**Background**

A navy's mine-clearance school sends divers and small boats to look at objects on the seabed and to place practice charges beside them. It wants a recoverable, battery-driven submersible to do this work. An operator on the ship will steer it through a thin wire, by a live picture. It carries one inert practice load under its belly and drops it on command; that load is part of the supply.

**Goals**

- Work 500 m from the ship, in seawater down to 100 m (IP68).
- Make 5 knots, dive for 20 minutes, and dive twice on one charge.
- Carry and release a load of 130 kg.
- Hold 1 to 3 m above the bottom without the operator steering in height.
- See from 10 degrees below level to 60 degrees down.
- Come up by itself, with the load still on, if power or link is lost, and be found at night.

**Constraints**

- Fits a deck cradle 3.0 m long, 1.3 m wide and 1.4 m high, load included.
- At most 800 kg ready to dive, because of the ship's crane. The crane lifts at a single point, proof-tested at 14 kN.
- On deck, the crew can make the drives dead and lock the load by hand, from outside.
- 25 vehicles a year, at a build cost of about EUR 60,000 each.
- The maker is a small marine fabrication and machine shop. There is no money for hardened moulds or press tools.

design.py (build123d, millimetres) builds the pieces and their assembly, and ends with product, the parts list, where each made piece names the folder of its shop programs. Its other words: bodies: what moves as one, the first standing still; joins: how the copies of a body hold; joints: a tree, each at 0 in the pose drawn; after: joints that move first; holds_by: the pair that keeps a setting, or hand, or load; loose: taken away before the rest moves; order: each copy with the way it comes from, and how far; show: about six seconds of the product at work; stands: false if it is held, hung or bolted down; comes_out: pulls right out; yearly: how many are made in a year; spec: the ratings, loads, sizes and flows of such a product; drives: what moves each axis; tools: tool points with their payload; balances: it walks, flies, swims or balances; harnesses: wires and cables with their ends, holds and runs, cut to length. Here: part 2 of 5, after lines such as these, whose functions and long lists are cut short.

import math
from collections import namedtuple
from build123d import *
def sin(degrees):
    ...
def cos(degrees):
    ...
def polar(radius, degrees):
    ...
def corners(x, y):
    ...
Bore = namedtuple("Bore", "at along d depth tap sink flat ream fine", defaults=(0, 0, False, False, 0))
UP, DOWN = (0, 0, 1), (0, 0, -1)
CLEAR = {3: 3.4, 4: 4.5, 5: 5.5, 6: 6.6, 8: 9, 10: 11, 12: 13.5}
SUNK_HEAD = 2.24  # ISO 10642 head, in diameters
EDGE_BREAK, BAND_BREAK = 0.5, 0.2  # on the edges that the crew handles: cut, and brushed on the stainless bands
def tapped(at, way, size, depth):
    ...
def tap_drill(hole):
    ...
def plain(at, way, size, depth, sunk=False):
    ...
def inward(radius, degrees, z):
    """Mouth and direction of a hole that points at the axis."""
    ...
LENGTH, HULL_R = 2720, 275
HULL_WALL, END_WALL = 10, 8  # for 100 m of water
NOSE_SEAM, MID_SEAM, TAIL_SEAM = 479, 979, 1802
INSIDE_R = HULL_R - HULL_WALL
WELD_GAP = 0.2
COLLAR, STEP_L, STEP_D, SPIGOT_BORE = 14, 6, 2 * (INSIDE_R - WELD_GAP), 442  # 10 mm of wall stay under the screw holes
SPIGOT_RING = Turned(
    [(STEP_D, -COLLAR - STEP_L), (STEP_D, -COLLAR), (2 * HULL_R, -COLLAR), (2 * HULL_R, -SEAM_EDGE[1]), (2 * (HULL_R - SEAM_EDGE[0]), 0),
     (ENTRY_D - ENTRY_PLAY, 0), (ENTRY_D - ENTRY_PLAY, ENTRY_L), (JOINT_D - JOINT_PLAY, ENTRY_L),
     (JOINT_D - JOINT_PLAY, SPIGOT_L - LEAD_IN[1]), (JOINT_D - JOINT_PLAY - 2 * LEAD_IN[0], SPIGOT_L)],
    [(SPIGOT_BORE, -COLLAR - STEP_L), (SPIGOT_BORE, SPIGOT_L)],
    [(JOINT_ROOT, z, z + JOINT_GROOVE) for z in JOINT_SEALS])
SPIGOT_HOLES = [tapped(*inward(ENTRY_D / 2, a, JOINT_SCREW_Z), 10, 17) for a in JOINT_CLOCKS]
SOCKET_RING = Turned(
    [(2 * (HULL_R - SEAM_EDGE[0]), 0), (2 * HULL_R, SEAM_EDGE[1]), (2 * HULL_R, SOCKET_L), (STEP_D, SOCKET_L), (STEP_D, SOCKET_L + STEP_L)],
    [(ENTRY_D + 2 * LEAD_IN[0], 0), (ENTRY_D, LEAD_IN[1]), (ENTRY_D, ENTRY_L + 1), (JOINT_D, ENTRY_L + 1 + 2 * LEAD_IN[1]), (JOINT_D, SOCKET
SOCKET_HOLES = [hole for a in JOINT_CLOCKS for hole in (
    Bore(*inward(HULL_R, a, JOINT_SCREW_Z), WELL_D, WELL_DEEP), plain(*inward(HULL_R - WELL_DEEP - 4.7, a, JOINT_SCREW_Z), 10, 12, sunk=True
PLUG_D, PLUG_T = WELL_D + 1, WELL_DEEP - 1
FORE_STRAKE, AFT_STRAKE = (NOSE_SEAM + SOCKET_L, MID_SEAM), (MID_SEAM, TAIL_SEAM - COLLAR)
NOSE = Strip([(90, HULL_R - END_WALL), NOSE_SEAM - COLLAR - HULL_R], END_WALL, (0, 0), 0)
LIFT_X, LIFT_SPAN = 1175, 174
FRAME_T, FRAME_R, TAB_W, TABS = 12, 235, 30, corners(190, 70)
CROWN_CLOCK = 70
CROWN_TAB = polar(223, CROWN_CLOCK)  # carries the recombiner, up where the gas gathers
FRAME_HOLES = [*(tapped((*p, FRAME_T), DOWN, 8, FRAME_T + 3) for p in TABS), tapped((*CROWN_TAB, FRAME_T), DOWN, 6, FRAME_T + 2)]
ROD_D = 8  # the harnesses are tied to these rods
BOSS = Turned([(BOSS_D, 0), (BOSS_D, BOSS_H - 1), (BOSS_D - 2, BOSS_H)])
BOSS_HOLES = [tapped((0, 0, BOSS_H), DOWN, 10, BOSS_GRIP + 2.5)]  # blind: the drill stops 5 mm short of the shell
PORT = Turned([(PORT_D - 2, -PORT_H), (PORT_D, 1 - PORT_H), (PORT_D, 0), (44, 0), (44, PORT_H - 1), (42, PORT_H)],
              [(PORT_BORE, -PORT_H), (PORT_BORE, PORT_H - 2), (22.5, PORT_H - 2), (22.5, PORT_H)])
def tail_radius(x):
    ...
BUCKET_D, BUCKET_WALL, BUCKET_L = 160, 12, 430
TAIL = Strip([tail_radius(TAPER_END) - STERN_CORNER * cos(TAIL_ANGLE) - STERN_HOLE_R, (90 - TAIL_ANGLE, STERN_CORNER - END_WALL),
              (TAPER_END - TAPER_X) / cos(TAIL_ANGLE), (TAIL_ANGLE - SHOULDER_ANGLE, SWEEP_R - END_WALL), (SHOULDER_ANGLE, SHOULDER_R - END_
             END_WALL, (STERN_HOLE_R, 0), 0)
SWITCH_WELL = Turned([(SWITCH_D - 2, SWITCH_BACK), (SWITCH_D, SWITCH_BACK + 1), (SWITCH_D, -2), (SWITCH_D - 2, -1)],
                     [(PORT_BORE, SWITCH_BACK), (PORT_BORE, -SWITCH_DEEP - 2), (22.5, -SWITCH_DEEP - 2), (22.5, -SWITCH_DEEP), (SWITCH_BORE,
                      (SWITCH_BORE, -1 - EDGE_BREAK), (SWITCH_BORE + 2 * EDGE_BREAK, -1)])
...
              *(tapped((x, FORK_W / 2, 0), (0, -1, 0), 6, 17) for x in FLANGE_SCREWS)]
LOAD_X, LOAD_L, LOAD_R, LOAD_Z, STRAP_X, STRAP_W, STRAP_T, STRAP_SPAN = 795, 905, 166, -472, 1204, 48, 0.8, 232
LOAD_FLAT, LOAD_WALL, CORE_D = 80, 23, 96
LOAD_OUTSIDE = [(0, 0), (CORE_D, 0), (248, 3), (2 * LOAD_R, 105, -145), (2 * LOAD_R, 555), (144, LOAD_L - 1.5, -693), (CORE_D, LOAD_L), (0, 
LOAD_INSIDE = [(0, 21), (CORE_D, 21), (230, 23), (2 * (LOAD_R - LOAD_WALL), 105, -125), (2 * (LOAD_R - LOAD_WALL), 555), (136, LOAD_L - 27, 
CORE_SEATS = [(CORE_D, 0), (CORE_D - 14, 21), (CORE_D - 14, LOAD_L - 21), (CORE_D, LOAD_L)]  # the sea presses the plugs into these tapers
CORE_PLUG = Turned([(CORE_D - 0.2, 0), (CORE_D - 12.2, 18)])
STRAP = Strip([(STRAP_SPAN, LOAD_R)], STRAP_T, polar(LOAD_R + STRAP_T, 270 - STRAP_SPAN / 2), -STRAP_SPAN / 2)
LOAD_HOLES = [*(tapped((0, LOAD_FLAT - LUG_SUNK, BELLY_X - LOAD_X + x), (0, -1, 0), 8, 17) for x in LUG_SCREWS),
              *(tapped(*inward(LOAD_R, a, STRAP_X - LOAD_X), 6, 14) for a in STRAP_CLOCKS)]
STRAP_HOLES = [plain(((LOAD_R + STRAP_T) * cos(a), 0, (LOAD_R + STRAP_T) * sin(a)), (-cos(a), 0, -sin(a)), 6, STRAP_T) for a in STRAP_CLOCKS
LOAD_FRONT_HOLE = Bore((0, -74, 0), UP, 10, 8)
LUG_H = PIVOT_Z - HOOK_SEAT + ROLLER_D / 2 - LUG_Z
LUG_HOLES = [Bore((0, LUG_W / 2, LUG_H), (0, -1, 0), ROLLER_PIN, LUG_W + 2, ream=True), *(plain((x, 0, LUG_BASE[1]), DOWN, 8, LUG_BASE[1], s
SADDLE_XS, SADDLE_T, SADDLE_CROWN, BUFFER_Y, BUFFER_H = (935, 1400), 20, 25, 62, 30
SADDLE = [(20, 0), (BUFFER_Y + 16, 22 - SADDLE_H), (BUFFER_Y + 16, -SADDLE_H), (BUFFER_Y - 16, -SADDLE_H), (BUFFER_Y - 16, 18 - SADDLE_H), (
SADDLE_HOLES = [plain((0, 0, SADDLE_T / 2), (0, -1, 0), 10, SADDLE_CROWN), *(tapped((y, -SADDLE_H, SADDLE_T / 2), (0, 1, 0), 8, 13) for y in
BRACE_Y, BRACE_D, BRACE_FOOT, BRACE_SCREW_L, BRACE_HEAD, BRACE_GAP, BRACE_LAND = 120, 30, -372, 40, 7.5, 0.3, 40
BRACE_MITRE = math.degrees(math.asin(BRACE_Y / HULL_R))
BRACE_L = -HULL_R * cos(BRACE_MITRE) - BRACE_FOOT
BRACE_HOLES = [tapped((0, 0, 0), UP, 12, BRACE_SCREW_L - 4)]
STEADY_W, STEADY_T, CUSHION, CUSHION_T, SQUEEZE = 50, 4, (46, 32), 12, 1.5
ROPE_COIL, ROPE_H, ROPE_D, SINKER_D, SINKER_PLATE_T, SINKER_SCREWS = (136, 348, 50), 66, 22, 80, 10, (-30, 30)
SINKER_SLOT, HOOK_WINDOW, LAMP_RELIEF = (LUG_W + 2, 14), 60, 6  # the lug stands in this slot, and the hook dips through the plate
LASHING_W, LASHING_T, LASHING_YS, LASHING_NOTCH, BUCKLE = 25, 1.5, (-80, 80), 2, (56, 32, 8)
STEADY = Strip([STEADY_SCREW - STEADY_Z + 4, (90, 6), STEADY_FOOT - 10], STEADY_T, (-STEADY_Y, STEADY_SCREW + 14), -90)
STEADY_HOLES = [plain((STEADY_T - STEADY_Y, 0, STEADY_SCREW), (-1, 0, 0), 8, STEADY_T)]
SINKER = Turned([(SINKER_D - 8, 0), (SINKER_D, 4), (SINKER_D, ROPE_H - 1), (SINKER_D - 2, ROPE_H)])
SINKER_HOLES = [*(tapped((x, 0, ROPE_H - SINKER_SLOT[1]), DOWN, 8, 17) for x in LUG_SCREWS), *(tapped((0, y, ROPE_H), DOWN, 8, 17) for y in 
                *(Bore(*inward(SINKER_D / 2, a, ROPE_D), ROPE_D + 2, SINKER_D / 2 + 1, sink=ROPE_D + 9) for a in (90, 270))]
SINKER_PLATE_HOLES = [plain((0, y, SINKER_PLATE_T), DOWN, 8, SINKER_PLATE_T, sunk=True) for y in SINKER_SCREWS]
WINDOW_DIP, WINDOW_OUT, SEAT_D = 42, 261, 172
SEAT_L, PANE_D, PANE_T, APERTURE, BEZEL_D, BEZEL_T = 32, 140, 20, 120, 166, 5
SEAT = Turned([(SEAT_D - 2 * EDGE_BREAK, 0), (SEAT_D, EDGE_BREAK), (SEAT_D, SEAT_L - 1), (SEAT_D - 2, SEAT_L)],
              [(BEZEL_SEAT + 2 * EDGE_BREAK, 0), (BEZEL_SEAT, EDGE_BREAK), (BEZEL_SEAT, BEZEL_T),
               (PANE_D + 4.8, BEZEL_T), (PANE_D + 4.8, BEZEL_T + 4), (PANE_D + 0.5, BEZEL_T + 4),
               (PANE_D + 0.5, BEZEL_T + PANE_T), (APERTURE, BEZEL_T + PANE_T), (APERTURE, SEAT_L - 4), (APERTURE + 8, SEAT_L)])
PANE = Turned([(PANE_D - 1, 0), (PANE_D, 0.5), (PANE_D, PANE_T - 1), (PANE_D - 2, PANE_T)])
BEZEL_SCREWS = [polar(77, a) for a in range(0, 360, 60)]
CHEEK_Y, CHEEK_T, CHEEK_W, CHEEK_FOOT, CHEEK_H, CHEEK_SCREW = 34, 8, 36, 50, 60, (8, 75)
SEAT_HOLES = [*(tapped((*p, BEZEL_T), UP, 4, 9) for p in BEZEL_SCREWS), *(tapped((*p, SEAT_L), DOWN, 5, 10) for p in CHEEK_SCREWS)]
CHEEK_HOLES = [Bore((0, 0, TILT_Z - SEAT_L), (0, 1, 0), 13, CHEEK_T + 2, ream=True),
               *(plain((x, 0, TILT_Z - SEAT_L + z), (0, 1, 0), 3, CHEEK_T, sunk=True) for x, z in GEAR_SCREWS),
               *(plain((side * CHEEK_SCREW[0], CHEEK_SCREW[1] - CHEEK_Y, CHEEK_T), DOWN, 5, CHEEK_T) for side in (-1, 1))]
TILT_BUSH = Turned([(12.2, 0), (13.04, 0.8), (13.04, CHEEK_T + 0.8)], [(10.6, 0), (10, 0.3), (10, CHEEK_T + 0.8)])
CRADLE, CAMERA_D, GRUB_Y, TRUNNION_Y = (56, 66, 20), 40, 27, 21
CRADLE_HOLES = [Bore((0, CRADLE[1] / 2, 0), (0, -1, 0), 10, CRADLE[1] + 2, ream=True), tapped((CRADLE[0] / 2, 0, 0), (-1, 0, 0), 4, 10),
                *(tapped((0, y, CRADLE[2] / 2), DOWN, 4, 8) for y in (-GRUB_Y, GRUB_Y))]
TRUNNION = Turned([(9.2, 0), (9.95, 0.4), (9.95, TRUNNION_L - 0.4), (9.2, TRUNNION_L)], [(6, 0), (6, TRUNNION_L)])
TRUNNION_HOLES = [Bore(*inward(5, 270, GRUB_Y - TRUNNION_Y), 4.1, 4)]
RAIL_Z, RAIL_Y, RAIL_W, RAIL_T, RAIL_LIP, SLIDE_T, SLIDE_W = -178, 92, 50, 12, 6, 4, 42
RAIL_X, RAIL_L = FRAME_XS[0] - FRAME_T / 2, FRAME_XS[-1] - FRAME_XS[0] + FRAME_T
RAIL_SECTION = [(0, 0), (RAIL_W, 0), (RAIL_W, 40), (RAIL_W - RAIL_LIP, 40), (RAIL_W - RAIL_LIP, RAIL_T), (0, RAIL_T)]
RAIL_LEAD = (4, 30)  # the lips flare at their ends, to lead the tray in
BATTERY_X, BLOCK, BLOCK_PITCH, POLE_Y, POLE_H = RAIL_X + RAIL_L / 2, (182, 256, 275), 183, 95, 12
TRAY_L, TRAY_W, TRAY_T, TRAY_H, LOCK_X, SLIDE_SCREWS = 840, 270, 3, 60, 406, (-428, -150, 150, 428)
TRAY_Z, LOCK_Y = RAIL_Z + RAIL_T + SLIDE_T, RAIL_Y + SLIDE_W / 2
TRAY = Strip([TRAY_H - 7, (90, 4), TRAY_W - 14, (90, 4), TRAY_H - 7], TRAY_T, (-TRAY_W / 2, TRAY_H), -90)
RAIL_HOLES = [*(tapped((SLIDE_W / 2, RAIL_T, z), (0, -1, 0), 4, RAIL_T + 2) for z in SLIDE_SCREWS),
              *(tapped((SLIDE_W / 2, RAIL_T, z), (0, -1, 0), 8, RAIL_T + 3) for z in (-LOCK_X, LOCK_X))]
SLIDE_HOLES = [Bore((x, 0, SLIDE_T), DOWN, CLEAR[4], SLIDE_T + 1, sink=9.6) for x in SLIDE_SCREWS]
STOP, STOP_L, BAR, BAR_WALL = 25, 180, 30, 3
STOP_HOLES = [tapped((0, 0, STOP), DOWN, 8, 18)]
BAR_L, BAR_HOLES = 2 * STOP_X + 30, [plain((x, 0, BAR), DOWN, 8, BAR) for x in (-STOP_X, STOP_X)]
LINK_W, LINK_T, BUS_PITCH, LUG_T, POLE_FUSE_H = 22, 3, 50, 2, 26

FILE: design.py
# Trim, on 672 litres at a density of 1.025: 10 kg heavy with the whole rope, and 3 kg light with the rope on the bottom, so it rides on 1.2 m of it.
# With all the wire paid out it rides on 2.6 m of the 5.5. Dropping rope and sinker leaves it 8 kg light. One weight less makes up for 0.018 of density.
WEIGHT, WEIGHT_SEAT, WEIGHT_XS = (140, 120, 68), 42.5, (790, 970, 1175, 1520, 1700)
PROBE_X, NOSE_PROBE_X, PROBE_GAP = 610, 410, 2  # the probes' tips stand this far off the bilge, and find 0.1 litre
TIE_MOUNT, TIE_MOUNTS = (25, 12, 7), [(400, 260), (400, 280), (290, 80), (400, 80)]  # station and clock
PANEL_R, PANEL_H, PANEL_T, MOUNT_H, PANEL_NOTCH = 218, 165, 6, 20, 45
SPACER_H, BOARD_T, BOARD_INSET, BOARD_CORNER, BOARD_HOLE = 10, 1.6, 5, 2, 3.2
CONTROL_BOARD, LINK_BOARD, SUPPLY_BOARD, DRIVER_BOARD = (160, 100), (90, 60), (110, 70), (140, 100)
CONTROL_AT, LINK_AT, SUPPLY_AT, DRIVER_ATS = (0, -60), (105, 95), (-105, 95), [(-85, -75), (85, -75)]
# The boards' sockets, from J1 on, with the nets of their pins. Each latch and the reserve battery have a housing that fits nowhere else on the rack.
Socket = namedtuple("Socket", "kind at nets turn", defaults=(0,))
SOCKETS = {
    "Supply board": {
        "battery": Socket("VH", (-47, 12), "+32V GND", 270),
        "control": Socket("VH", (32, -27), "+12V GND LAMP VOLTS", 180),
        "lamp": Socket("VH", (-47, -12), "LAMP+ - LAMP-", 270)},
    "Control board": {
        "supply": Socket("VH", (-56, 42), "+12V GND LAMP VOLTS", 180),
        "link": Socket("XH", (56, 43), "+12V_LINK GND TX RX FIELD"),
        "compass": Socket("XH", (18, 43), "+12V_AUX GND SDA SCL"),
        "beacon": Socket("XH", (-26, 43), "+12V_BEACON BEACON-"),
        "drives": Socket("XH", (72, 20), "AHEAD_P ASTERN_P RUN HEAT_P GND LEAK AHEAD_S ASTERN_S RUN HEAT_S GND LEAK SHUNT+ SHUNT-", 90),
        "depth": Socket("XH", (72, -8), "+12V_AUX GND DEPTH", 90),
        "rope": Socket("Micro-Fit 1x4", (72, -29), "ROPE_A ROPE_B ROPE_SHUT GND", 90),
        "belly": Socket("Micro-Fit 2x2", (-72, 22), "BELLY_A BELLY_B BELLY_SHUT GND", 270),
        "tilt": Socket("XH", (24, -43), "TILT_A TILT_B +5V TILT GND TILT_TOP TILT_BOTTOM LEAK GND"),
        "leak": Socket("XH", (56, -43), "LEAK GND"),
        "cell": Socket("XT30", (-72, -24), "GND CELL", 270)},
    "Link board": {
        "control": Socket("XH", (-24, -23), "+12V GND TX RX FIELD"),
        "tether": Socket("SMA", (36, -4), "LINE GND"),
        "camera": Socket("XH", (18, -23), "+12V GND VIDEO")},
    "Driver board": {
        "plus": Socket("M5", (-14, 41), "+32V"),
        "minus": Socket("M5", (14, 41), "GND"),
        "a": Socket("M5", (-58, -6), "MOTOR_A"),
        "b": Socket("M5", (58, -6), "MOTOR_B"),
        "control": Socket("XH", (44, -43), "AHEAD ASTERN RUN HEAT GND LEAK"),
        "thermistor": Socket("XH", (-40, -43), "HEAT GND LEAK")},
}
HEAT_BLOCK, HEAT_BLOCK_T, GAP_PAD_T = (76, 44), 8, 2.5  # the board squeezes the pad by a fifth
STUD_H, TERMINAL_H, TERMINAL_LUG_T = 32, 6.5, 1.5
TERMINAL_SPOTS = [socket.at for socket in SOCKETS["Driver board"].values() if socket.kind == "M5"]
TERMINAL_W, TERMINAL_PIN, TERMINAL_HOLE = 10, 1.13, 1.85  # Wuerth 74650195
TERMINAL_GRID = (TERMINAL_W - TERMINAL_PIN) / 2
# Bought units on the panels: middle, base plate, and x of the two fixing screws.
Unit = namedtuple("Unit", "at base screw")
COMPASS, RESERVE = Unit((0, 165), (64, 40), 26), Unit((-105, 95), (100, 72), 44)
MAIN_FUSE, CONTACTOR, FUSE_BLOCK, SHUNT = Unit((122, 115), (104, 32), 46), Unit((10, 115), (104, 60), 46), Unit((-107, 100), (112, 66), 50), Unit((75, 45), (170, 30), 79)
FUSE_STUDS = CONTACTOR_STUDS = [(31, 0), (-31, 0)]
BLOCK_STUDS, SHUNT_STUDS = [(36, 15), (30, -20), (0, -20), (-30, -20)], [(62, 0), (0, 0), (-30, 0), (-60, 0)]
DESICCANT_AT = (-45, -55)
# The compass hangs high in the nose, 750 from the nearest battery pole: 110 A turn it by under 2 degrees
COMPASS_X, BRACKET_W, BRACKET_BOTTOM, BRACKET_TIE = 120, 80, 80, (0, 95, 90)
BRACKET_R, BRACKET_CENTRE = HULL_R - END_WALL - WELD_GAP, HULL_R - COMPASS_X  # its rim is bevelled to the dome's sphere for the weld
# Cable ties on the panels: place, and heading of the bundle.
RACK_TIES = {"power in": (-155, 10, 0), "signals in": (160, -40, 35), "compass": (18, 110, 90), "leak": (56, -150, 90), "tilt": (24, -150, 90),
             "beacon low": (-26, 25, 90), "beacon high": (-32, 145, 90), "camera": (125, 5, 90), "cell": (-150, -50, 135)}
POWER_TIES = {"aux feed": (-85, 22, 0), "aux middle": (25, 10, 0), "aux pair": (135, 10, 0), "signals out": (-150, 2, 0), "signals turn": (-45, -8, 0),
              "between drivers": (0, -60, 90), "under driver": (55, -142, 0), "heat 1": (-172, -105, 100), "heat 2": (172, -105, 80)}


def board_spots(size, at=(0, 0)):
    across, up = (side / 2 - BOARD_INSET for side in size)
    return [(at[0] + x, at[1] + y) for x, y in corners(across, up) + [(0, -up), (0, up)] * (size == CONTROL_BOARD)]


def unit_spots(*units):
    return [(u.at[0] + side * u.screw, u.at[1]) for u in units for side in (-1, 1)]


RACK_SPACERS = board_spots(CONTROL_BOARD, CONTROL_AT) + board_spots(LINK_BOARD, LINK_AT) + board_spots(SUPPLY_BOARD, SUPPLY_AT)
POWER_SPACERS = [p for at in DRIVER_ATS for p in board_spots(DRIVER_BOARD, at)]
POWER_SCREWS = unit_spots(MAIN_FUSE, CONTACTOR, FUSE_BLOCK, SHUNT)
BRACKET_HOLES = [tapped((*p, PANEL_T), DOWN, 4, PANEL_T + 2) for p in unit_spots(COMPASS)]
RACK_HOLES = [tapped((*p, PANEL_T), DOWN, size, PANEL_T + 2) for size, spots in ((3, RACK_SPACERS), (4, unit_spots(RESERVE)), (6, [DESICCANT_AT])) for p in spots]
POWER_HOLES = [tapped((*p, PANEL_T), DOWN, size, PANEL_T + 2) for size, spots in ((3, POWER_SPACERS), (4, POWER_SCREWS)) for p in spots]

# ---- Features that many pieces share
STANDING, HANGING = (Align.CENTER, Align.CENTER, Align.MIN), (Align.CENTER, Align.CENTER, Align.MAX)


def half_section(points):
    """The face through (diameter, z) points, to be revolved about Z."""
    with BuildSketch(Plane.XZ) as section:
        with BuildLine():
            for a, b in zip(points, [*points[1:], points[0][:2]]):
                if len(b) > 2:
                    RadiusArc((a[0] / 2, a[1]), (b[0] / 2, b[1]), b[2])
                elif a[:2] != b:
                    Line((a[0] / 2, a[1]), (b[0] / 2, b[1]))
        make_face()
    return section.sketch


def closed(points):
    return [(0, points[0][1]), *points, (0, points[-1][1])]


def both_sides(right):
    """A symmetric outline from its right half, given from the top down."""
    return [*right[::-1], *((-x, y) for x, y in right)]


def bores(inside):
    """A turned piece's inside as one through bore, or as its blind bores."""
    cut = [k + 1 for k, (a, b) in enumerate(zip(inside, inside[1:])) if a[0] == b[0] == 0]
    return [list(inside[i:j]) for i, j in zip([0, *cut], [*cut, len(inside)]) if inside]


def walk(strip):
    """Point and heading at the start of a strip's right-hand face, and after each of its steps."""
    point, heading = Vector(strip.start), strip.heading
    stations = [(point, heading)]
    for step in strip.path:
        if isinstance(step, tuple):
            angle, radius = step
            arm = radius + strip.thickness if angle > 0 else -radius
            point += Vector(polar(arm, heading + 90)) - Vector(polar(arm, heading + angle + 90))
            heading += angle
        else:
            point += Vector(polar(step, heading))
        stations.append((point, heading))
    return stations


def strip_section(strip):
    stations = walk(strip)
    right = [p for p, _ in stations]
    left = [p + Vector(polar(strip.thickness, heading + 90)) for p, heading in stations]
    with BuildSketch(Plane.XZ) as section:
        with BuildLine():
            for side in (right, left):
                for step, a, b, (_, heading) in zip(strip.path, side, side[1:], stations):
                    if isinstance(step, tuple):
                        TangentArc(a, b, tangent=polar(1, heading))
                    else:
                        Line(a, b)
            Line(right[0], left[0])
            Line(right[-1], left[-1])
        make_face()
    return section.sketch


def drill(holes):
    """Cuts holes in the piece being built; threads are plain, at the major diameter."""
    for hole in holes:
        mouth = Plane(hole.at, z_dir=hole.along)
        radius = (tap_drill(hole) if hole.tap else hole.d) / 2
        steps = [(2 * radius, 0)]
        if hole.tap:
            steps = [(hole.d, 0), (hole.d, hole.tap), (2 * radius, hole.tap)]
        if hole.sink:
            steps = [(hole.sink, 0), (hole.d, (hole.sink - hole.d) / 2)]
        point = 0 if hole.flat else 0.6 * radius
        revolve(mouth * half_section([(0, 0), *steps, (2 * radius, hole.depth), (0, hole.depth + point)]), Axis(hole.at, hole.along), mode=Mode.SUBTRACT)


def turned(shape, holes=()):
    with BuildPart() as piece:
        revolve(half_section(closed(shape.outside)), Axis.Z)
        for bore in bores(shape.inside):
            revolve(half_section(closed(bore)), Axis.Z, mode=Mode.SUBTRACT)
        for root, start, end in shape.grooves:
            revolve(half_section([(root, start), (root + 14, start), (root + 14, end), (root, end)]), Axis.Z, mode=Mode.SUBTRACT)
        drill(holes)
    return piece.part


def tube(outside, inside, length, holes=()):
    with BuildPart() as piece:
        with BuildSketch():
            Circle(outside / 2)
            if inside:
                Circle(inside / 2, mode=Mode.SUBTRACT)
        extrude(amount=length)
        drill(holes)
    return piece.part


def folded(strip, width, holes=()):
    with BuildPart() as piece:
        extrude(strip_section(strip), width / 2, both=True)
        drill(holes)
    return piece.part


def brushed_band(strip, width, holes):
    with BuildPart() as band:
        extrude(strip_section(strip), width / 2, both=True)
        sides, ends = band.faces().filter_by(Plane.XZ), band.faces().filter_by(lambda face: math.isclose(face.area, width * strip.thickness))
        chamfer(sides.edges() + ends.edges().filter_by(Axis.Y), BAND_BREAK)
        drill(holes)
    return band.part


def lug_holes(band, screw_radius, size, offsets):
    """The screw holes in both lugs of a hoop."""
    (first, out), *_, (last, back) = walk(band)
    down = band.start[1] - screw_radius
    spots = [(first + Vector(polar(down, out)), out), (last - Vector(polar(down, back)), back)]
    return [Bore((p.X, y, p.Y), (cos(h + 90), 0, sin(h + 90)), CLEAR[size], band.thickness + 0.5, flat=True) for p, h in spots for y in offsets]


# ---- Hull
def make_nose_dome():
    with BuildPart() as dome:
        revolve(strip_section(NOSE), Axis.Z)
        window = Plane((0, 0, HULL_R), z_dir=(0, -sin(WINDOW_DIP), -cos(WINDOW_DIP)))
        with BuildSketch(window):
            Circle(SEAT_D / 2 + WELD_GAP)
        extrude(amount=HULL_R + 1, mode=Mode.SUBTRACT)
        with Locations(window.offset(WINDOW_OUT - EDGE_BREAK)):  # chamfer on the opening
            Cone(SEAT_D / 2 + WELD_GAP, SEAT_D / 2 + WELD_GAP + END_WALL, END_WALL, align=STANDING, mode=Mode.SUBTRACT)
    return dome.part


def make_tail_cone():
    with BuildPart() as cone:
        revolve(strip_section(TAIL), Axis.Z)
        drill(TAIL_HOLES)
    return cone.part


def make_fore_strake():
    return tube(2 * HULL_R, 2 * INSIDE_R, FORE_STRAKE[1] - FORE_STRAKE[0], shell_holes(*FORE_STRAKE))


def make_aft_strake():
    return tube(2 * HULL_R, 2 * INSIDE_R, AFT_STRAKE[1] - AFT_STRAKE[0], shell_holes(*AFT_STRAKE))


def make_spigot_ring():
    return turned(SPIGOT_RING, SPIGOT_HOLES)


def make_socket_ring():
    return turned(SOCKET_RING, SOCKET_HOLES)


def make_screw_plug():
    return tube(PLUG_D, 0, PLUG_T)


def make_ring_frame():
    with BuildPart() as frame:
        with BuildSketch():
            Circle(HULL_R)
            Circle(FRAME_R, mode=Mode.SUBTRACT)
            with Locations([(side * (RAIL_Y + 48), RAIL_Z - 30) for side in (-1, 1)]):  # ledges for the rails
                Rectangle(100, 60)
            with Locations([(math.copysign(abs(x) + 25, x), y) for x, y in TABS]):  # tabs for the panels
                SlotCenterToCenter(50, TAB_W)
            with Locations(Location(CROWN_TAB, CROWN_CLOCK) * Pos(25, 0)):
                SlotCenterToCenter(50, TAB_W)
            Circle(STEP_D / 2, mode=Mode.INTERSECT)
            with Locations((0, -INSIDE_R), (0, INSIDE_R)):  # limber holes, for water and for gas
                Circle(10, mode=Mode.SUBTRACT)
        extrude(amount=FRAME_T)
        drill(FRAME_HOLES)
    return frame.part


def make_harness_rod():
    return tube(ROD_D, 0, RAIL_L)


def make_stud_boss():
    return turned(BOSS, BOSS_HOLES)


def make_port_boss():
    return turned(PORT)


def make_vent_boss():
    return turned(VENT, VENT_HOLES)


def make_vent_pipe():
    with BuildPart() as pipe:
        with BuildLine(Plane.YZ) as path:
            stub = Line((0, 0), (0, -PIPE_LEGS[0]))
            knee = JernArc(stub @ 1, stub % 1, PIPE_BEND, PIPE_ANGLE)
            Line(knee @ 1, knee @ 1 + knee % 1 * PIPE_LEGS[1])
        with BuildSketch():
            Circle(PIPE_D / 2)
            Circle(PIPE_D / 2 - PIPE_WALL, mode=Mode.SUBTRACT)
        sweep(path=path.line)
    return pipe.part


def bulkhead_bore(radius, way):
    return Bore((0, 0, radius), way, LEAD_BORE, 40, sink=LEAD_BORE + 2 * BORE_LEAD)


def make_pod_pad():
    with BuildPart() as pad:
        with BuildSketch(Plane.XY.offset(PAD_TOP)):
            RectangleRounded(PAD_L, PAD_W, PAD_CORNER)
        extrude(amount=INSIDE_R - PAD_TOP)
        Cylinder(HULL_R, 2 * PAD_L, rotation=(0, 90, 0), mode=Mode.SUBTRACT)
        with BuildSketch(Plane.XY.offset(PAD_TOP)):
            RectangleRounded(*PAD_POCKET)
        extrude(amount=PAD_FLOOR - PAD_TOP, mode=Mode.SUBTRACT)
        chamfer(pad.faces().sort_by(Axis.Z)[-1].inner_wires()[0].edges(), BORE_LEAD)
        chamfer(pad.faces().sort_by(Axis.Z)[-1].outer_wire().edges(), EDGE_BREAK)
        drill([bulkhead_bore(PAD_FLOOR, DOWN), *PAD_SIDE_HOLES, *PAD_BOLT_HOLES, *PAD_FLOOR_HOLES])
    return pad.part


def make_upper_band():
    return brushed_band(UPPER_BAND, BAND_W, lug_holes(UPPER_BAND, BAND_SCREW_R, 8, BAND_SCREW_XS))


def make_lower_band():
    return brushed_band(LOWER_BAND, BAND_W, lug_holes(LOWER_BAND, BAND_SCREW_R, 8, BAND_SCREW_XS))


def make_band_shim():
    return slab(BAND_SHIM, 3, BAND_GAP, [(x, 0) for x in BAND_SCREW_XS], CLEAR[8])


# ---- Tail
def fin_outline(root, tip, trail, reach, holes=()):
    """The fin's face, and its edges that stand free in the water."""
    with BuildSketch() as outline:
        Polygon((root, tail_radius(root)), (FIN_END, tail_radius(FIN_END)), (trail, reach), (tip, reach), align=None)
        fillet(outline.vertices().group_by(Axis.Y)[-1], 12)
        free = outline.edges().sort_by(Axis.Y)[1:]
        for x, z, d in holes:
            with Locations((x, z)):
                Circle(d / 2, mode=Mode.SUBTRACT)
    return outline.sketch, free


def vane(outline, free, thickness, radius):
    with BuildPart() as plate:
        extrude(outline, thickness / 2, both=True)
        fillet([edge for edge in plate.edges().filter_by(Plane.XY) if any((edge.center() - line.center()).length < thickness / 2 + 0.1 for line in free)], radius)
    return plate.part


def make_top_fin():
    return vane(*fin_outline(**TOP_FIN), FIN_T, FIN_EDGE)


def make_bottom_fin():
    return vane(*fin_outline(**UPRIGHT_FIN), FIN_T, FIN_EDGE)


def make_side_fin():
    return vane(*fin_outline(**SIDE_FIN), FIN_T, FIN_EDGE)


def make_fairlead():
    with BuildPart() as body:
        revolve(half_section([(13.2, 0), (26, 0), (FAIRLEAD_D, 12, -12), (FAIRLEAD_D, FAIRLEAD_L), (10, FAIRLEAD_L), (10, CHEEK_T + 0.8), (13.2, CHEEK_T + 0.8)]), Axis.Z)
        with BuildSketch(Plane.YZ):
            with Locations((-33, FAIRLEAD_L / 2)):
                RectangleRounded(36, FAIRLEAD_L - 4, 8)
        extrude(amount=FAIRLEAD_FOOT / 2, both=True)
        with Locations((0, UPRIGHT_FIN["reach"] - FAIRLEAD_Z, 0)):
            Box(FIN_T + 0.1, 30, FAIRLEAD_L, align=(Align.CENTER, Align.MAX, Align.MIN), mode=Mode.SUBTRACT)
        drill([BELL_SEAT] + [plain((FAIRLEAD_FOOT / 2, y, z), (-1, 0, 0), 6, FAIRLEAD_FOOT) for z, y in FAIRLEAD_BOLTS])
    return body.part


def make_fairlead_bell():
    return turned(BELL, BELL_HOLES)


def make_switch_well():
    return turned(SWITCH_WELL)


def make_bobbin_bucket():
    return tube(BUCKET_D, BUCKET_BORE, BUCKET_L, BUCKET_HOLES)


def make_bucket_floor():
    return turned(BUCKET_FLOOR)


def make_bobbin_canister():
    return tube(CANISTER_D, CANISTER_D - 2 * CANISTER_WALL, CANISTER_L)


def make_canister_end():
    return turned(END_DISC, END_HOLES)


def make_canister_mouth():
    return turned(FLARE, FLARE_HOLES)


def make_bobbin_cover():
    return turned(COVER, COVER_HOLES + COVER_DRAINS)


# ---- Top
def fairing_reach(profile, z, wall):
    """How far the skin, or the face a wall inside it, stands out from the fairing's middle at a height."""
    top, lean, crown, fullness = profile

    def skin(height):
        u = min(max((height - FAIRING_BASE) / (FAIRING_TOP - FAIRING_BASE), -1), 1)
        return top + lean * (1 - u) + crown * (1 - max(u, 0) ** fullness) ** (1 / fullness)

    return min(skin(z + wall * sin(a)) - wall * cos(a) for a in range(91))


def fairing_sections(wall, base):
    fore, aft = FAIRING_MIDDLE
    sections = []
    for share in (0, 0.15, 0.3, 0.45, 0.58, 0.69, 0.78, 0.855, 0.91, 0.95, 0.977, 0.992, 0.9985, 1):
        z = base + share * (FAIRING_TOP - wall - base)
        ahead, behind, half = (fairing_reach(p, z, wall) for p in (FAIRING_FORE, FAIRING_AFT, FAIRING_SIDE))
        with BuildSketch(Plane.XY.offset(z)) as section:
            with BuildLine():
                for start, x, y, reach in ((fore, aft, -half, behind), (aft, fore, half, -ahead)):  # a side, then an oval end
                    Line((start, y), (x, y))
                    Bezier((x, y), (x + OVAL * reach, y), (x + reach, OVAL * y), (x + reach, 0))
                    Bezier((x + reach, 0), (x + reach, -OVAL * y), (x + OVAL * reach, -y), (x, -y))
            make_face()
        sections.append(section.sketch.face())
    return sections


def fairing_trim():
    """Middle and radius of the two arcs along which the rim climbs the hull, and how far each runs."""
    return [(x, FAIRING_BASE + r, r, run) for x, r, run in zip(FAIRING_MIDDLE, FAIRING_TRIM, (-225, 465))]


def make_fairing():
    with BuildPart() as shell:
        loft(fairing_sections(0, FAIRING_BASE - 4))
        loft(fairing_sections(FAIRING_WALL, FAIRING_BASE - 8), mode=Mode.SUBTRACT)
        with BuildSketch(Plane.XZ):
            with BuildLine():
                fore, aft = (TangentArc((x, FAIRING_BASE), (x + run, z - math.sqrt(r * r - run * run)), tangent=(run, 0)) for x, z, r, run in fairing_trim())
                Line(fore @ 0, aft @ 0)
                Polyline(fore @ 1, ((fore @ 1).X, 200), ((aft @ 1).X, 200), aft @ 1)
            make_face()
        extrude(amount=HULL_R, both=True, mode=Mode.SUBTRACT)
        with BuildSketch(Plane.XY.offset(FAIRING_TOP + 1)):
            with Locations((LIFT_X, 0)):
                RectangleRounded(*LIFT_WINDOW)
        extrude(amount=-2 * FAIRING_WALL, mode=Mode.SUBTRACT)
        drill(FAIRING_HOLES + FAIRING_NOTCHES)
    return shell.part


def make_fairing_lug():
    with BuildPart() as lug:
        with BuildSketch():
            Polygon(*FAIRING_LUG, align=None)
        extrude(amount=FAIRING_LUG_T)
        drill(FAIRING_LUG_HOLES)
    return lug.part


def make_buoyancy_block():
    with BuildPart() as block:
        with BuildSketch():
            Polygon(*FOAM_SECTION, align=None)
        extrude(amount=FOAM_L)
    return block.part


def make_lifting_lug():
    with BuildPart() as lug:
        with BuildSketch():
            Polygon((-85, 255), (85, 255), (LIFT_LUG_W / 2, 400), (LIFT_LUG_W / 2, FAIRING_TOP), (-LIFT_LUG_W / 2, FAIRING_TOP), (-LIFT_LUG_W / 2, 400), align=None)
            Circle(HULL_R, mode=Mode.SUBTRACT)
            with Locations((0, 380)):
                SlotOverall(150, 46, rotation=90, mode=Mode.SUBTRACT)
        extrude(amount=LIFT_LUG_T)
        drill(LIFT_LUG_HOLES)
    return lug.part


def make_deck_plate():
    with BuildPart() as plate:
        with BuildSketch():
            RectangleRounded(*DECK_PLATE)
            with GridLocations(LIFT_SPAN, 2 * LIFT_SCREW_Y, 2, 2):
                Circle(CLEAR[10] / 2, mode=Mode.SUBTRACT)
        extrude(amount=DECK_T)
    return plate.part


def make_eye_foot():
    with BuildPart() as foot:
        with BuildSketch():
            SlotOverall(FOOT_L, FOOT_W, rotation=90)
        extrude(amount=FOOT_T)
        drill(FOOT_HOLES)
    return foot.part


def make_lifting_eye():
    with BuildPart() as eye:
        with BuildLine(Plane.XZ) as path:
            Line((-EYE_END[0], EYE_END[1]), polar(EYE_R, 180 - EYE_SPLAY))
            ThreePointArc(polar(EYE_R, 180 - EYE_SPLAY), (0, EYE_R), polar(EYE_R, EYE_SPLAY))
            Line(polar(EYE_R, EYE_SPLAY), EYE_END)
        with BuildSketch(Plane(path.line @ 0, z_dir=path.line % 0)):
            Circle(EYE_BAR / 2)
        sweep()
    return eye.part


def make_beacon_post():
    with BuildPart() as post:
        add(turned(POST))
        with Locations((0, 0, POST_L)):  # M36 x 1.5
            Cylinder(DOME_THREAD / 2, DOME_DEEP - 4, align=HANGING, mode=Mode.SUBTRACT)
    return post.part


def make_beacon_dome():
    return turned(DOME)


# ---- Pods
def make_pod_support():
    with BuildPart() as support:
        with BuildSketch(Plane.XY.offset(TONGUE_END)):
            RectangleRounded(*TONGUE)
        extrude(amount=POD_OUT - TONGUE_END)
        with Locations((0, 0, POD_OUT)):
            Cylinder(POD_R, 2 * PAD_L, rotation=(0, -90, 0), mode=Mode.SUBTRACT)
        drill([bulkhead_bore(TONGUE_END, UP), *SUPPORT_HOLES])
    return support.part

LEAD_HOLE = Bore(*inward(POD_R, 0, BAND_X - POD_SEAM), LEAD_BORE, 18, flat=True)


def make_pod_tube():
    return turned(TUBE, [LEAD_HOLE, KEY_HOLE, *TUBE_HOLES])


def make_tie_sleeve():
    return tube(SLEEVE_D, SLEEVE_BORE, SLEEVE_L)


def make_pod_cap():
    room = POD_R - CAP_WALL
    step = CAP_L - CAP_MOUTH
    with BuildPart() as cap:
        revolve(half_section([(0, 0), (POD_D, POD_R, -POD_R), (POD_D, CAP_L - EDGE_BREAK), (POD_D - 2 * EDGE_BREAK, CAP_L),
                              (CAP_BORE + 1, CAP_L), (CAP_BORE, CAP_L - 0.5), (CAP_BORE, step),
                              (2 * math.sqrt(room ** 2 - (POD_R - step) ** 2), step), (0, CAP_WALL, room)]), Axis.Z)
        for hole in CAP_HOLES:
            with BuildSketch(Plane(hole.at, x_dir=Vector(UP).cross(Vector(hole.along)), z_dir=hole.along)):
                RectangleRounded(*POCKET)
            extrude(amount=-CAP_WALL, mode=Mode.SUBTRACT)
        dome = cap.faces().sort_by(SortBy.AREA)[-1]
        chamfer([edge for pocket in dome.inner_wires() for edge in pocket.edges()], EDGE_BREAK)
        drill([*CAP_HOLES, TIP_HOLE])
    return cap.part


def make_cap_plug():
    return turned(CAP_PLUG, [FLOOD_HOLE])


def make_front_shield():
    return turned(SHIELD, SHIELD_HOLES)


def make_bearing_carrier():
    return turned(CARRIER, CARRIER_HOLES + SLEEVE_SEATS)


def make_bearing_retainer():
    return tube(RETAINER_D, 44, RETAINER_T, [plain((*p, RETAINER_T), DOWN, 5, RETAINER_T) for p in RETAINER_SCREWS])


def make_propeller_shaft():
    return turned(SHAFT, SHAFT_HOLES)


def make_pod_cone():
    return turned(CONE, CONE_HOLES)


def make_tip_ring():
    return turned(TIP_RING)


def make_pod_band():
    return brushed_band(POD_BAND, POD_BAND_W, lug_holes(POD_BAND, POD_BAND_SCREW_R, 5, [0]))


def strut_outline():
    tip = math.sqrt((SHROUD_R - SHROUD_T - 0.1) ** 2 - (STRUT_T / 2) ** 2)
    fore, aft = ((x - CONE_X, cone_radius(x - CONE_X)) for x in STRUT_ROOT)
    with BuildSketch() as outline:
        with BuildLine():
            RadiusArc(fore, aft, CONE_ARC)
            Polyline(aft, (STRUT_TIP[1] - CONE_X, tip), (STRUT_TIP[0] - CONE_X, tip), fore)
        make_face()
    return outline.sketch, outline.edges().sort_by(Axis.Y)[1:3]


def make_shroud_strut():
    return vane(*strut_outline(), STRUT_T, STRUT_EDGE)


def make_shroud():
    with BuildPart() as shroud:
        add(tube(2 * SHROUD_R, 2 * (SHROUD_R - SHROUD_T), SHROUD_L))
        chamfer(shroud.edges().filter_by(GeomType.CIRCLE), EDGE_BREAK)
    return shroud.part


def make_port_propeller():
    with BuildPart() as blade:
        for radius, chord, thickness in BLADE_ROWS:
            with BuildSketch(Plane.YZ.offset(radius)):
                with Locations((0, BLADE_Z)):
                    Ellipse(chord / 2, thickness / 2, rotation=math.degrees(math.atan2(PROP_PITCH, 2 * math.pi * radius)))
        loft()
        Cylinder(PROP_R, 2 * HUB_L, rotation=(0, 0, 180), mode=Mode.INTERSECT)
    with BuildPart() as propeller:
        revolve(half_section(closed([(84, 0), (64, HUB_L - 5), (54, HUB_L, -6)])), Axis.Z)
        with PolarLocations(0, BLADES, start_angle=36):
            add(blade.part)
        with BuildSketch(Plane.YZ):  # slot for the drive pin
            SlotCenterToCenter(2 * (PIN_X - PROP_X + 1), PIN_D + 0.1, rotation=90)
        extrude(amount=PIN_L / 2 + 0.5, both=True, mode=Mode.SUBTRACT)
        drill(HUB_HOLES)
    return propeller.part


def make_starboard_propeller():
    with BuildPart() as propeller:
        add(make_port_propeller())
        mirror(about=Plane.XZ, mode=Mode.REPLACE)
    return propeller.part


# ---- Belly
def make_skirt():
    with BuildPart() as skirt:
        with BuildSketch():
            with Locations((SKIRT_SEAM + 1, SKIRT_BOTTOM)):
                RectangleRounded(SKIRT_END - SKIRT_SEAM - 1, SKIRT_TOP - SKIRT_BOTTOM, 2, align=Align.MIN)
            with Locations(SKIRT_SCREWS):
                Circle(CLEAR[8] / 2, mode=Mode.SUBTRACT)
            with Locations(BOND_SCREWS):
                Circle(CLEAR[6] / 2, mode=Mode.SUBTRACT)
        extrude(amount=SKIRT_T)
        chamfer([edge for side in skirt.faces().filter_by(Plane.XY) for edge in side.outer_wire().edges()], EDGE_BREAK)
    return skirt.part


def make_starboard_skirt():
    with BuildPart() as skirt:
        add(make_skirt())
        with Locations((BELLY_X + DECK_PIN[0], PIVOT_Z + DECK_PIN[1])):
            Hole(GUIDE_D / 2 + 1)
    return skirt.part


def make_skirt_lug():
    with BuildPart() as lug:
        with Locations((0, SKIRT_LUG_BOTTOM)):
            Box(SKIRT_LUG_W, HULL_R, SKIRT_LUG_T, align=(Align.CENTER, Align.MIN, Align.MIN))
        split(bisect_by=Plane((0, SKIRT_LUG_TOP, SKIRT_LUG_T / 2), z_dir=(0, -cos(SKIRT_LUG_MITRE), sin(SKIRT_LUG_MITRE))))
        drill(SKIRT_LUG_HOLES)
    return lug.part


def bow_sections(wall):
    sections = []
    for z, stem, corner in BOW_ROWS:
        with BuildSketch(Plane.XY.offset(z)) as section:
            with Locations((stem + 1.1 * wall, 0)):
                RectangleRounded(MID_SEAM - stem, 2 * (SKIRT_Y - wall), corner - wall, align=(Align.MIN, Align.CENTER))
        sections.append(section.sketch.face())
    return sections


def make_port_bow():
    with BuildPart() as cheek:
        loft(bow_sections(0))
        loft(bow_sections(SKIRT_T), mode=Mode.SUBTRACT)
        with Locations((SKIRT_SEAM - 1, 0, 0)):
            Box(HULL_R, HULL_R, 2 * HULL_R, align=Align.MAX, mode=Mode.INTERSECT)
        Cylinder(HULL_R + 0.5, 2 * MID_SEAM, rotation=(0, -90, 0), mode=Mode.SUBTRACT)
        with BuildSketch(Plane((LAMP_AT[0], 0, LAMP_AT[1]), z_dir=(cos(LAMP_DIP), 0, sin(LAMP_DIP)))):  # searchlight opening
            Circle(LAMP_D / 2 + 4)
        extrude(amount=20, both=True, mode=Mode.SUBTRACT)
        drill([plain((BOW_SCREW[0], -SKIRT_Y - 1, BOW_SCREW[1]), (0, 1, 0), 8, SKIRT_T + 1)])
    return cheek.part


def make_starboard_bow():
    with BuildPart() as cheek:
        add(make_port_bow())
        mirror(about=Plane.XZ, mode=Mode.REPLACE)
    return cheek.part


def make_lamp_holder():
    with BuildPart() as holder:
        with BuildSketch():
            Circle(HOLDER_R)
            Rectangle(60, HOLDER_TOP + 5, align=(Align.CENTER, Align.MIN))
            with Locations((0, HOLDER_TOP + HULL_R * cos(LAMP_DIP))):
                Circle(HULL_R * cos(LAMP_DIP), mode=Mode.SUBTRACT)
            Circle(LAMP_D / 2 + 0.15, mode=Mode.SUBTRACT)
        extrude(amount=HOLDER_T)
        drill(HOLDER_HOLES)
    return holder.part


def make_latch_fork():
    with BuildPart() as fork:
        with BuildSketch(Plane.XY.offset(FORK_BOTTOM)):
            with Locations((sum(FORK_ENDS) / 2, 0)):
                RectangleRounded(FORK_ENDS[1] - FORK_ENDS[0], FORK_W, 10)
            with Locations((sum(FORK_SLOT) / 2, 0)):
                SlotOverall(FORK_SLOT[1] - FORK_SLOT[0], SLOT_W, mode=Mode.SUBTRACT)
            with Locations([(x, 0) for x in FORK_BOLTS]):
                Circle(CLEAR[10] / 2, mode=Mode.SUBTRACT)
        extrude(amount=FORK_TOP - FORK_BOTTOM)
        with BuildSketch(Plane.XZ):
            with Locations((0, FORK_BOTTOM)):
                Polygon(*both_sides([(GATE_W / 2, GATE_DEEP), (GATE_W / 2, GATE_LEAD), (GATE_W / 2 + GATE_LEAD, 0)]), align=None)
        extrude(amount=FORK_W, both=True, mode=Mode.SUBTRACT)
        with Locations([(x, 0, FORK_BOTTOM) for x in FORK_BOLTS]):
            Cylinder(FORK_WELL[0] / 2, FORK_WELL[1], align=STANDING, mode=Mode.SUBTRACT)
        drill(FORK_HOLES)
    return fork.part


def make_latch_hook(seat=HOOK_SEAT):
    """The seat is an arc about the pivot, so the load has no lever to open it."""
    back, throat, tip = HOOK_ANGLES
    with BuildPart() as hook:
        with BuildSketch() as outline:
            with BuildLine():
                Polyline(polar(seat, throat), (0, 0), polar(HOOK_HUB - 1, back - 70), polar(HOOK_R, back))
                CenterArc((0, 0), HOOK_R, back, tip - 8 - back)
                Polyline(polar(HOOK_R, tip - 8), polar(HOOK_SEAT + 4, tip), polar(seat, tip - 3))
                CenterArc((0, 0), seat, throat, tip - 3 - throat)
            make_face()
            fillet(outline.vertices().sort_by_distance((*polar(seat, throat), 0))[0], 5)
            Circle(HOOK_HUB)
        extrude(amount=HOOK_T / 2, both=True)
        extrude(hexagon(LATCH_HEX), HOOK_T, both=True, mode=Mode.SUBTRACT)
        drill(HOOK_HOLES)
    return hook.part


def make_pin_guide():
    return tube(GUIDE_D, GUIDE_D - 2 * GUIDE_WALL, GUIDE_L)


def make_suspension_lug():
    with BuildPart() as lug:
        with BuildSketch(Plane.XZ) as outline:
            Rectangle(*LUG_BASE, align=(Align.CENTER, Align.MIN))
            Rectangle(ROLLER_D, LUG_H + ROLLER_D / 2, align=(Align.CENTER, Align.MIN))
            fillet(outline.vertices().sort_by_distance((0, LUG_BASE[1], 0))[:2], LUG_ROOT)
            fillet(outline.vertices().group_by(Axis.Y)[-1], LUG_CROWN)
        extrude(amount=LUG_W / 2, both=True)
        with BuildSketch(Plane.XY.offset(LUG_SLOT[1])):
            Polygon(*both_sides(LUG_MOUTH), align=None)
        extrude(amount=LUG_H, mode=Mode.SUBTRACT)
        drill(LUG_HOLES)
    return lug.part


def make_lug_roller():
    return turned(ROLLER)


def flatted(d, flat):
    with BuildSketch() as section:
        Circle(d / 2)
        with Locations((0, -flat)):
            Rectangle(d, d, align=(Align.CENTER, Align.MAX), mode=Mode.SUBTRACT)
    return section.sketch


def make_latch_bush():
    return turned(LATCH_BUSH)


def make_stub_bush():
    return turned(STUB_BUSH)


def make_saddle():
    with BuildPart() as saddle:
        with BuildSketch():
            Polygon(*both_sides(SADDLE), align=None)
        extrude(amount=SADDLE_T)
        drill(SADDLE_HOLES)
    return saddle.part


def make_brace_post():
    with BuildPart() as post:
        Cylinder(BRACE_D / 2, BRACE_L + BRACE_D, align=STANDING)
        split(bisect_by=Plane((0, 0, BRACE_L), z_dir=(sin(BRACE_MITRE), 0, -cos(BRACE_MITRE))))
        drill(BRACE_HOLES)
    return post.part


def make_rope_steady():
    return folded(STEADY, STEADY_W, STEADY_HOLES)


def slab(size, corner, thickness, spots=(), d=0):
    with BuildPart() as piece:
        with BuildSketch():
            RectangleRounded(*size, corner)
            if spots:
                with Locations(spots):
                    Circle(d / 2, mode=Mode.SUBTRACT)
        extrude(amount=thickness)
    return piece.part


def make_steady_cushion():
    return slab(CUSHION, 4, CUSHION_T)


def load_body(points, flat):
    with BuildPart() as body:
        revolve(half_section(points), Axis.Z)
        split(bisect_by=Plane.XZ.offset(-flat))
    return body.part


def load_core():
    with BuildPart() as core:
        add(load_body(LOAD_INSIDE, LOAD_FLAT - LOAD_WALL))
        fillet(core.faces().sort_by(Axis.Y)[-1].edges(), 6)
        revolve(half_section(closed(CORE_SEATS)), Axis.Z)
        with Locations(Plane((0, LOAD_FLAT - LOAD_WALL, BELLY_X - LOAD_X), z_dir=(0, -1, 0))):  # a boss keeps the lug's screw holes blind
            Cone(55, 30, 12, align=STANDING, mode=Mode.SUBTRACT)
    return core.part


def make_dummy_load():
    with BuildPart() as load:
        add(load_body(LOAD_OUTSIDE, LOAD_FLAT))
        add(load_core(), mode=Mode.SUBTRACT)
        with BuildSketch(Plane((0, LOAD_FLAT, BELLY_X - LOAD_X), x_dir=UP, z_dir=(0, 1, 0))):  # milled seat for the lug, and lands for braces and buffers
            RectangleRounded(*LUG_POCKET)
            with Locations([(x - BELLY_X, 0) for x in SADDLE_XS]):
                Rectangle(BRACE_LAND, 2 * LOAD_R)
        extrude(amount=-LUG_SUNK, mode=Mode.SUBTRACT)
        drill([*LOAD_HOLES, LOAD_FRONT_HOLE])
    return load.part


def make_core_plug():
    return turned(CORE_PLUG)


def make_load_strap():
    return brushed_band(STRAP, STRAP_W, STRAP_HOLES)


def make_rope_sinker():
    with BuildPart() as sinker:
        add(turned(SINKER))
        with Locations((0, 0, ROPE_H)):
            Box(SINKER_D + 2, *SINKER_SLOT, align=HANGING, mode=Mode.SUBTRACT)
        drill(SINKER_HOLES)
    return sinker.part


def make_sinker_plate():
    with BuildPart() as plate:
        with BuildSketch():
            RectangleRounded(ROPE_COIL[0] + 2 * LASHING_NOTCH, *ROPE_COIL[1:])
            RectangleRounded(HOOK_WINDOW, SINKER_SLOT[0], 5, mode=Mode.SUBTRACT)
            with Locations(corners(ROPE_COIL[0] / 2 + LASHING_NOTCH, LASHING_YS[1])):
                Rectangle(2 * LASHING_NOTCH, LASHING_W + 2, mode=Mode.SUBTRACT)
            with Locations((LAMP_RELIEF - LAMP_D - ROPE_COIL[0] / 2, 0)):  # clears the searchlight
                Circle(LAMP_D, mode=Mode.SUBTRACT)
        extrude(amount=SINKER_PLATE_T)
        drill(SINKER_PLATE_HOLES)
    return plate.part


# ---- Camera
def make_window_seat():
    return turned(SEAT, SEAT_HOLES)


def make_window():
    return turned(PANE)


BEZEL_HOLES = [plain((*p, 0), UP, 4, BEZEL_T, sunk=True) for p in BEZEL_SCREWS]


def make_window_ring():
    return tube(BEZEL_D, APERTURE + 12, BEZEL_T, BEZEL_HOLES)


def make_tilt_cheek():
    with BuildPart() as cheek:
        with BuildSketch(Plane.YZ):
            Rectangle(CHEEK_FOOT, CHEEK_T, align=Align.MIN)
            Rectangle(CHEEK_T, CHEEK_H, align=Align.MIN)
        extrude(amount=CHEEK_W / 2, both=True)
        drill(CHEEK_HOLES)
    return cheek.part


def make_tilt_bush():
    return turned(TILT_BUSH)


def make_camera_cradle():
    with BuildPart() as cradle:
        with BuildSketch():
            RectangleRounded(*CRADLE[:2], 16)
            Circle(CAMERA_D / 2, mode=Mode.SUBTRACT)
        extrude(amount=CRADLE[2] / 2, both=True)
        drill(CRADLE_HOLES)
    return cradle.part


def make_trunnion():
    return turned(TRUNNION, TRUNNION_HOLES)


# ---- Battery and electrics
def make_battery_rail():
    with BuildPart() as rail:
        with BuildSketch():
            Polygon(*RAIL_SECTION, align=None)
        extrude(amount=RAIL_L / 2, both=True)
        lip = rail.edges().filter_by(Axis.Y).filter_by_position(Axis.X, RAIL_W - RAIL_LIP - 1, RAIL_W - 1)
        for edge in lip:
            x, z = edge.center().X, edge.center().Z
            with BuildSketch(Plane.XZ.offset(-RAIL_T)):
                Polygon((x, z), (x + RAIL_LEAD[0], z), (x, z - math.copysign(RAIL_LEAD[1], z)), align=None)
            extrude(amount=edge.length, dir=(0, 1, 0), mode=Mode.SUBTRACT)
        drill(RAIL_HOLES)
    return rail.part


def make_rail_slide():
    with BuildPart() as slide:
        add(slab((RAIL_L, SLIDE_W), 3, SLIDE_T, [(-LOCK_X, 0), (LOCK_X, 0)], CLEAR[8]))
        drill(SLIDE_HOLES)
    return slide.part


TRAY_HOLES = [*(plain((*p, 0), UP, 8, TRAY_T) for p in corners(LOCK_Y, LOCK_X)),
              *(Bore((x, y, TRAY_H / 2), (-math.copysign(1, x), 0, 0), 20, TRAY_T + 1, flat=True) for x, y in corners(TRAY_W / 2, LOCK_X - 16))]  # for the sling's hooks


def make_battery_tray():
    return folded(TRAY, TRAY_L, TRAY_HOLES)


def make_battery_stop():
    with BuildPart() as stop:
        Box(STOP, STOP_L, STOP, align=STANDING)
        drill(STOP_HOLES)
    return stop.part


def make_battery_bar():
    with BuildPart() as bar:
        Box(BAR_L, BAR, BAR, align=STANDING)
        with Locations((0, 0, BAR / 2)):
            Box(BAR_L, BAR - 2 * BAR_WALL, BAR - 2 * BAR_WALL, mode=Mode.SUBTRACT)
        drill(BAR_HOLES)
    return bar.part


def link(pitch):
    return slab((pitch + LINK_W, LINK_W), 6, LINK_T, [(-pitch / 2, 0), (pitch / 2, 0)], CLEAR[8])


def make_battery_link():
    return link(BLOCK_PITCH)


def make_bus_link():
    return link(BUS_PITCH)


def tie_holes(*ties):
    """Each cable tie goes round a bridge between two holes."""
    return [Vector(x, y) + Vector(polar(6, turn + side)) for x, y, turn in ties for side in (-90, 90)]


def panel(holes, ties):
    with BuildPart() as plate:
        with BuildSketch():
            Circle(PANEL_R)
            Rectangle(2 * PANEL_R, 2 * PANEL_H, mode=Mode.INTERSECT)
            with Locations((-PANEL_R, 0), (PANEL_R, 0)):  # ways for the harnesses
                Circle(PANEL_NOTCH, mode=Mode.SUBTRACT)
            with Locations(TABS):
                Circle(CLEAR[8] / 2, mode=Mode.SUBTRACT)
            with Locations(tie_holes(*ties.values())):
                Circle(3, mode=Mode.SUBTRACT)
        extrude(amount=PANEL_T)
        drill(holes)
    return plate.part


def make_rack_panel():
    return panel(RACK_HOLES, RACK_TIES)


def make_power_panel():
    return panel(POWER_HOLES, POWER_TIES)


def make_compass_bracket():
    with BuildPart() as plate:
        with BuildSketch():
            with Locations((0, BRACKET_BOTTOM)):
                RectangleRounded(BRACKET_W, HULL_R, 10, align=(Align.CENTER, Align.MIN))
            with Locations(tie_holes(BRACKET_TIE)):
                Circle(3, mode=Mode.SUBTRACT)
        extrude(amount=PANEL_T)
        with Locations((0, 0, BRACKET_CENTRE)):
            Sphere(BRACKET_R, mode=Mode.INTERSECT)
        drill(BRACKET_HOLES)
    return plate.part


def make_heat_block():
    return slab(HEAT_BLOCK, 3, HEAT_BLOCK_T)


def make_gap_pad():
    return slab(HEAT_BLOCK, 3, GAP_PAD_T)


def bare_board(size):
    return slab(size, BOARD_CORNER, BOARD_T, board_spots(size), BOARD_HOLE)


def make_supply_board():
    return bare_board(SUPPLY_BOARD)


def make_control_board():
    return bare_board(CONTROL_BOARD)


def make_link_board():
    return bare_board(LINK_BOARD)


def make_driver_board():
    with BuildPart() as board:
        add(bare_board(DRIVER_BOARD))
        with Locations(TERMINAL_SPOTS):
            with GridLocations(TERMINAL_GRID, TERMINAL_GRID, 3, 3):
                Hole(TERMINAL_HOLE / 2)
    return board.part


# ---- Standard parts
CAP_HEAD = {3: (5.5, 2.5), 4: (7, 3), 5: (8.5, 4), 6: (10, 5), 8: (13, 6), 10: (16, 8), 12: (18, 10)}  # head, key
BUTTON_HEAD = {6: (10.5, 3.3, 4), 8: (14, 4.4, 5), 10: (17.5, 5.5, 6)}  # head, height, key
NUT = {5: (8, 4.7), 6: (10, 5.2), 8: (13, 6.8), 10: (16, 8.4), 12: (18, 10.8), 16: (24, 14.8)}  # flats, height
WASHER = {6: (12, 6.4, 1.6), 8: (16, 8.4, 1.6), 10: (20, 10.5, 2)}
WIDE_WASHER, THICK_WASHER, SPRING_WASHER = (30, 10.5, 2.5), (17, 6.4, 3), (18, 8.4, 2)  # ISO 7093 M10; DIN 7349 M6; DIN 6796 M8, pressed flat
PROP_WASHER, TERMINAL_WASHER = (37, 13, 3), (11, 5.3, 1.2)  # ISO 7093 M12; DIN 6796 M5, pressed flat


def hexagon(flats, z=0):
    with BuildSketch(Plane.XY.offset(z)) as section:
        RegularPolygon(flats / 2, 6, major_radius=False)
    return section.sketch


def screw(d, length, head, key):
    with BuildPart() as piece:
        revolve(half_section(closed([(0.8 * d, -length), (d, 0.1 * d - length), *head])), Axis.Z)
        if key:
            extrude(hexagon(key, head[-1][1]), -0.4 * d, mode=Mode.SUBTRACT)
    return piece.part

def make_cap_screw(d, length):
    head, key = CAP_HEAD[d]
    return screw(d, length, [(d, 0), (head, 0), (head, 0.9 * d), (head - 0.18 * d, d)], key)


def make_button_screw(d, length):
    head, height, key = BUTTON_HEAD[d]
    return screw(d, length, [(d, 0), (head, 0), (head, 0.15 * height), (0.91 * head, 0.4 * height), (0.46 * head, height)], key)


def make_sunk_screw(d, length):
    return screw(d, length, [(d, (1 - SUNK_HEAD) * d / 2), (SUNK_HEAD * d, 0)], 0.62 * d)


def make_set_screw(d, length):
    return screw(d, length, [(d, 0)], d / 2)


def make_brace_screw():
    with BuildPart() as bolt:
        add(screw(12, BRACE_SCREW_L, [(12, 0)], 0))
        extrude(hexagon(NUT[12][0]), BRACE_HEAD)
    return bolt.part


def make_nut(d, height=None, collar=0):
    with BuildPart() as nut:
        extrude(hexagon(NUT[d][0]), height or NUT[d][1])
        if collar:
            Cylinder(0.44 * NUT[d][0], NUT[d][1] + collar, align=STANDING)
        Hole(d / 2)
    return nut.part


def make_washer(d):
    return tube(*WASHER[d])
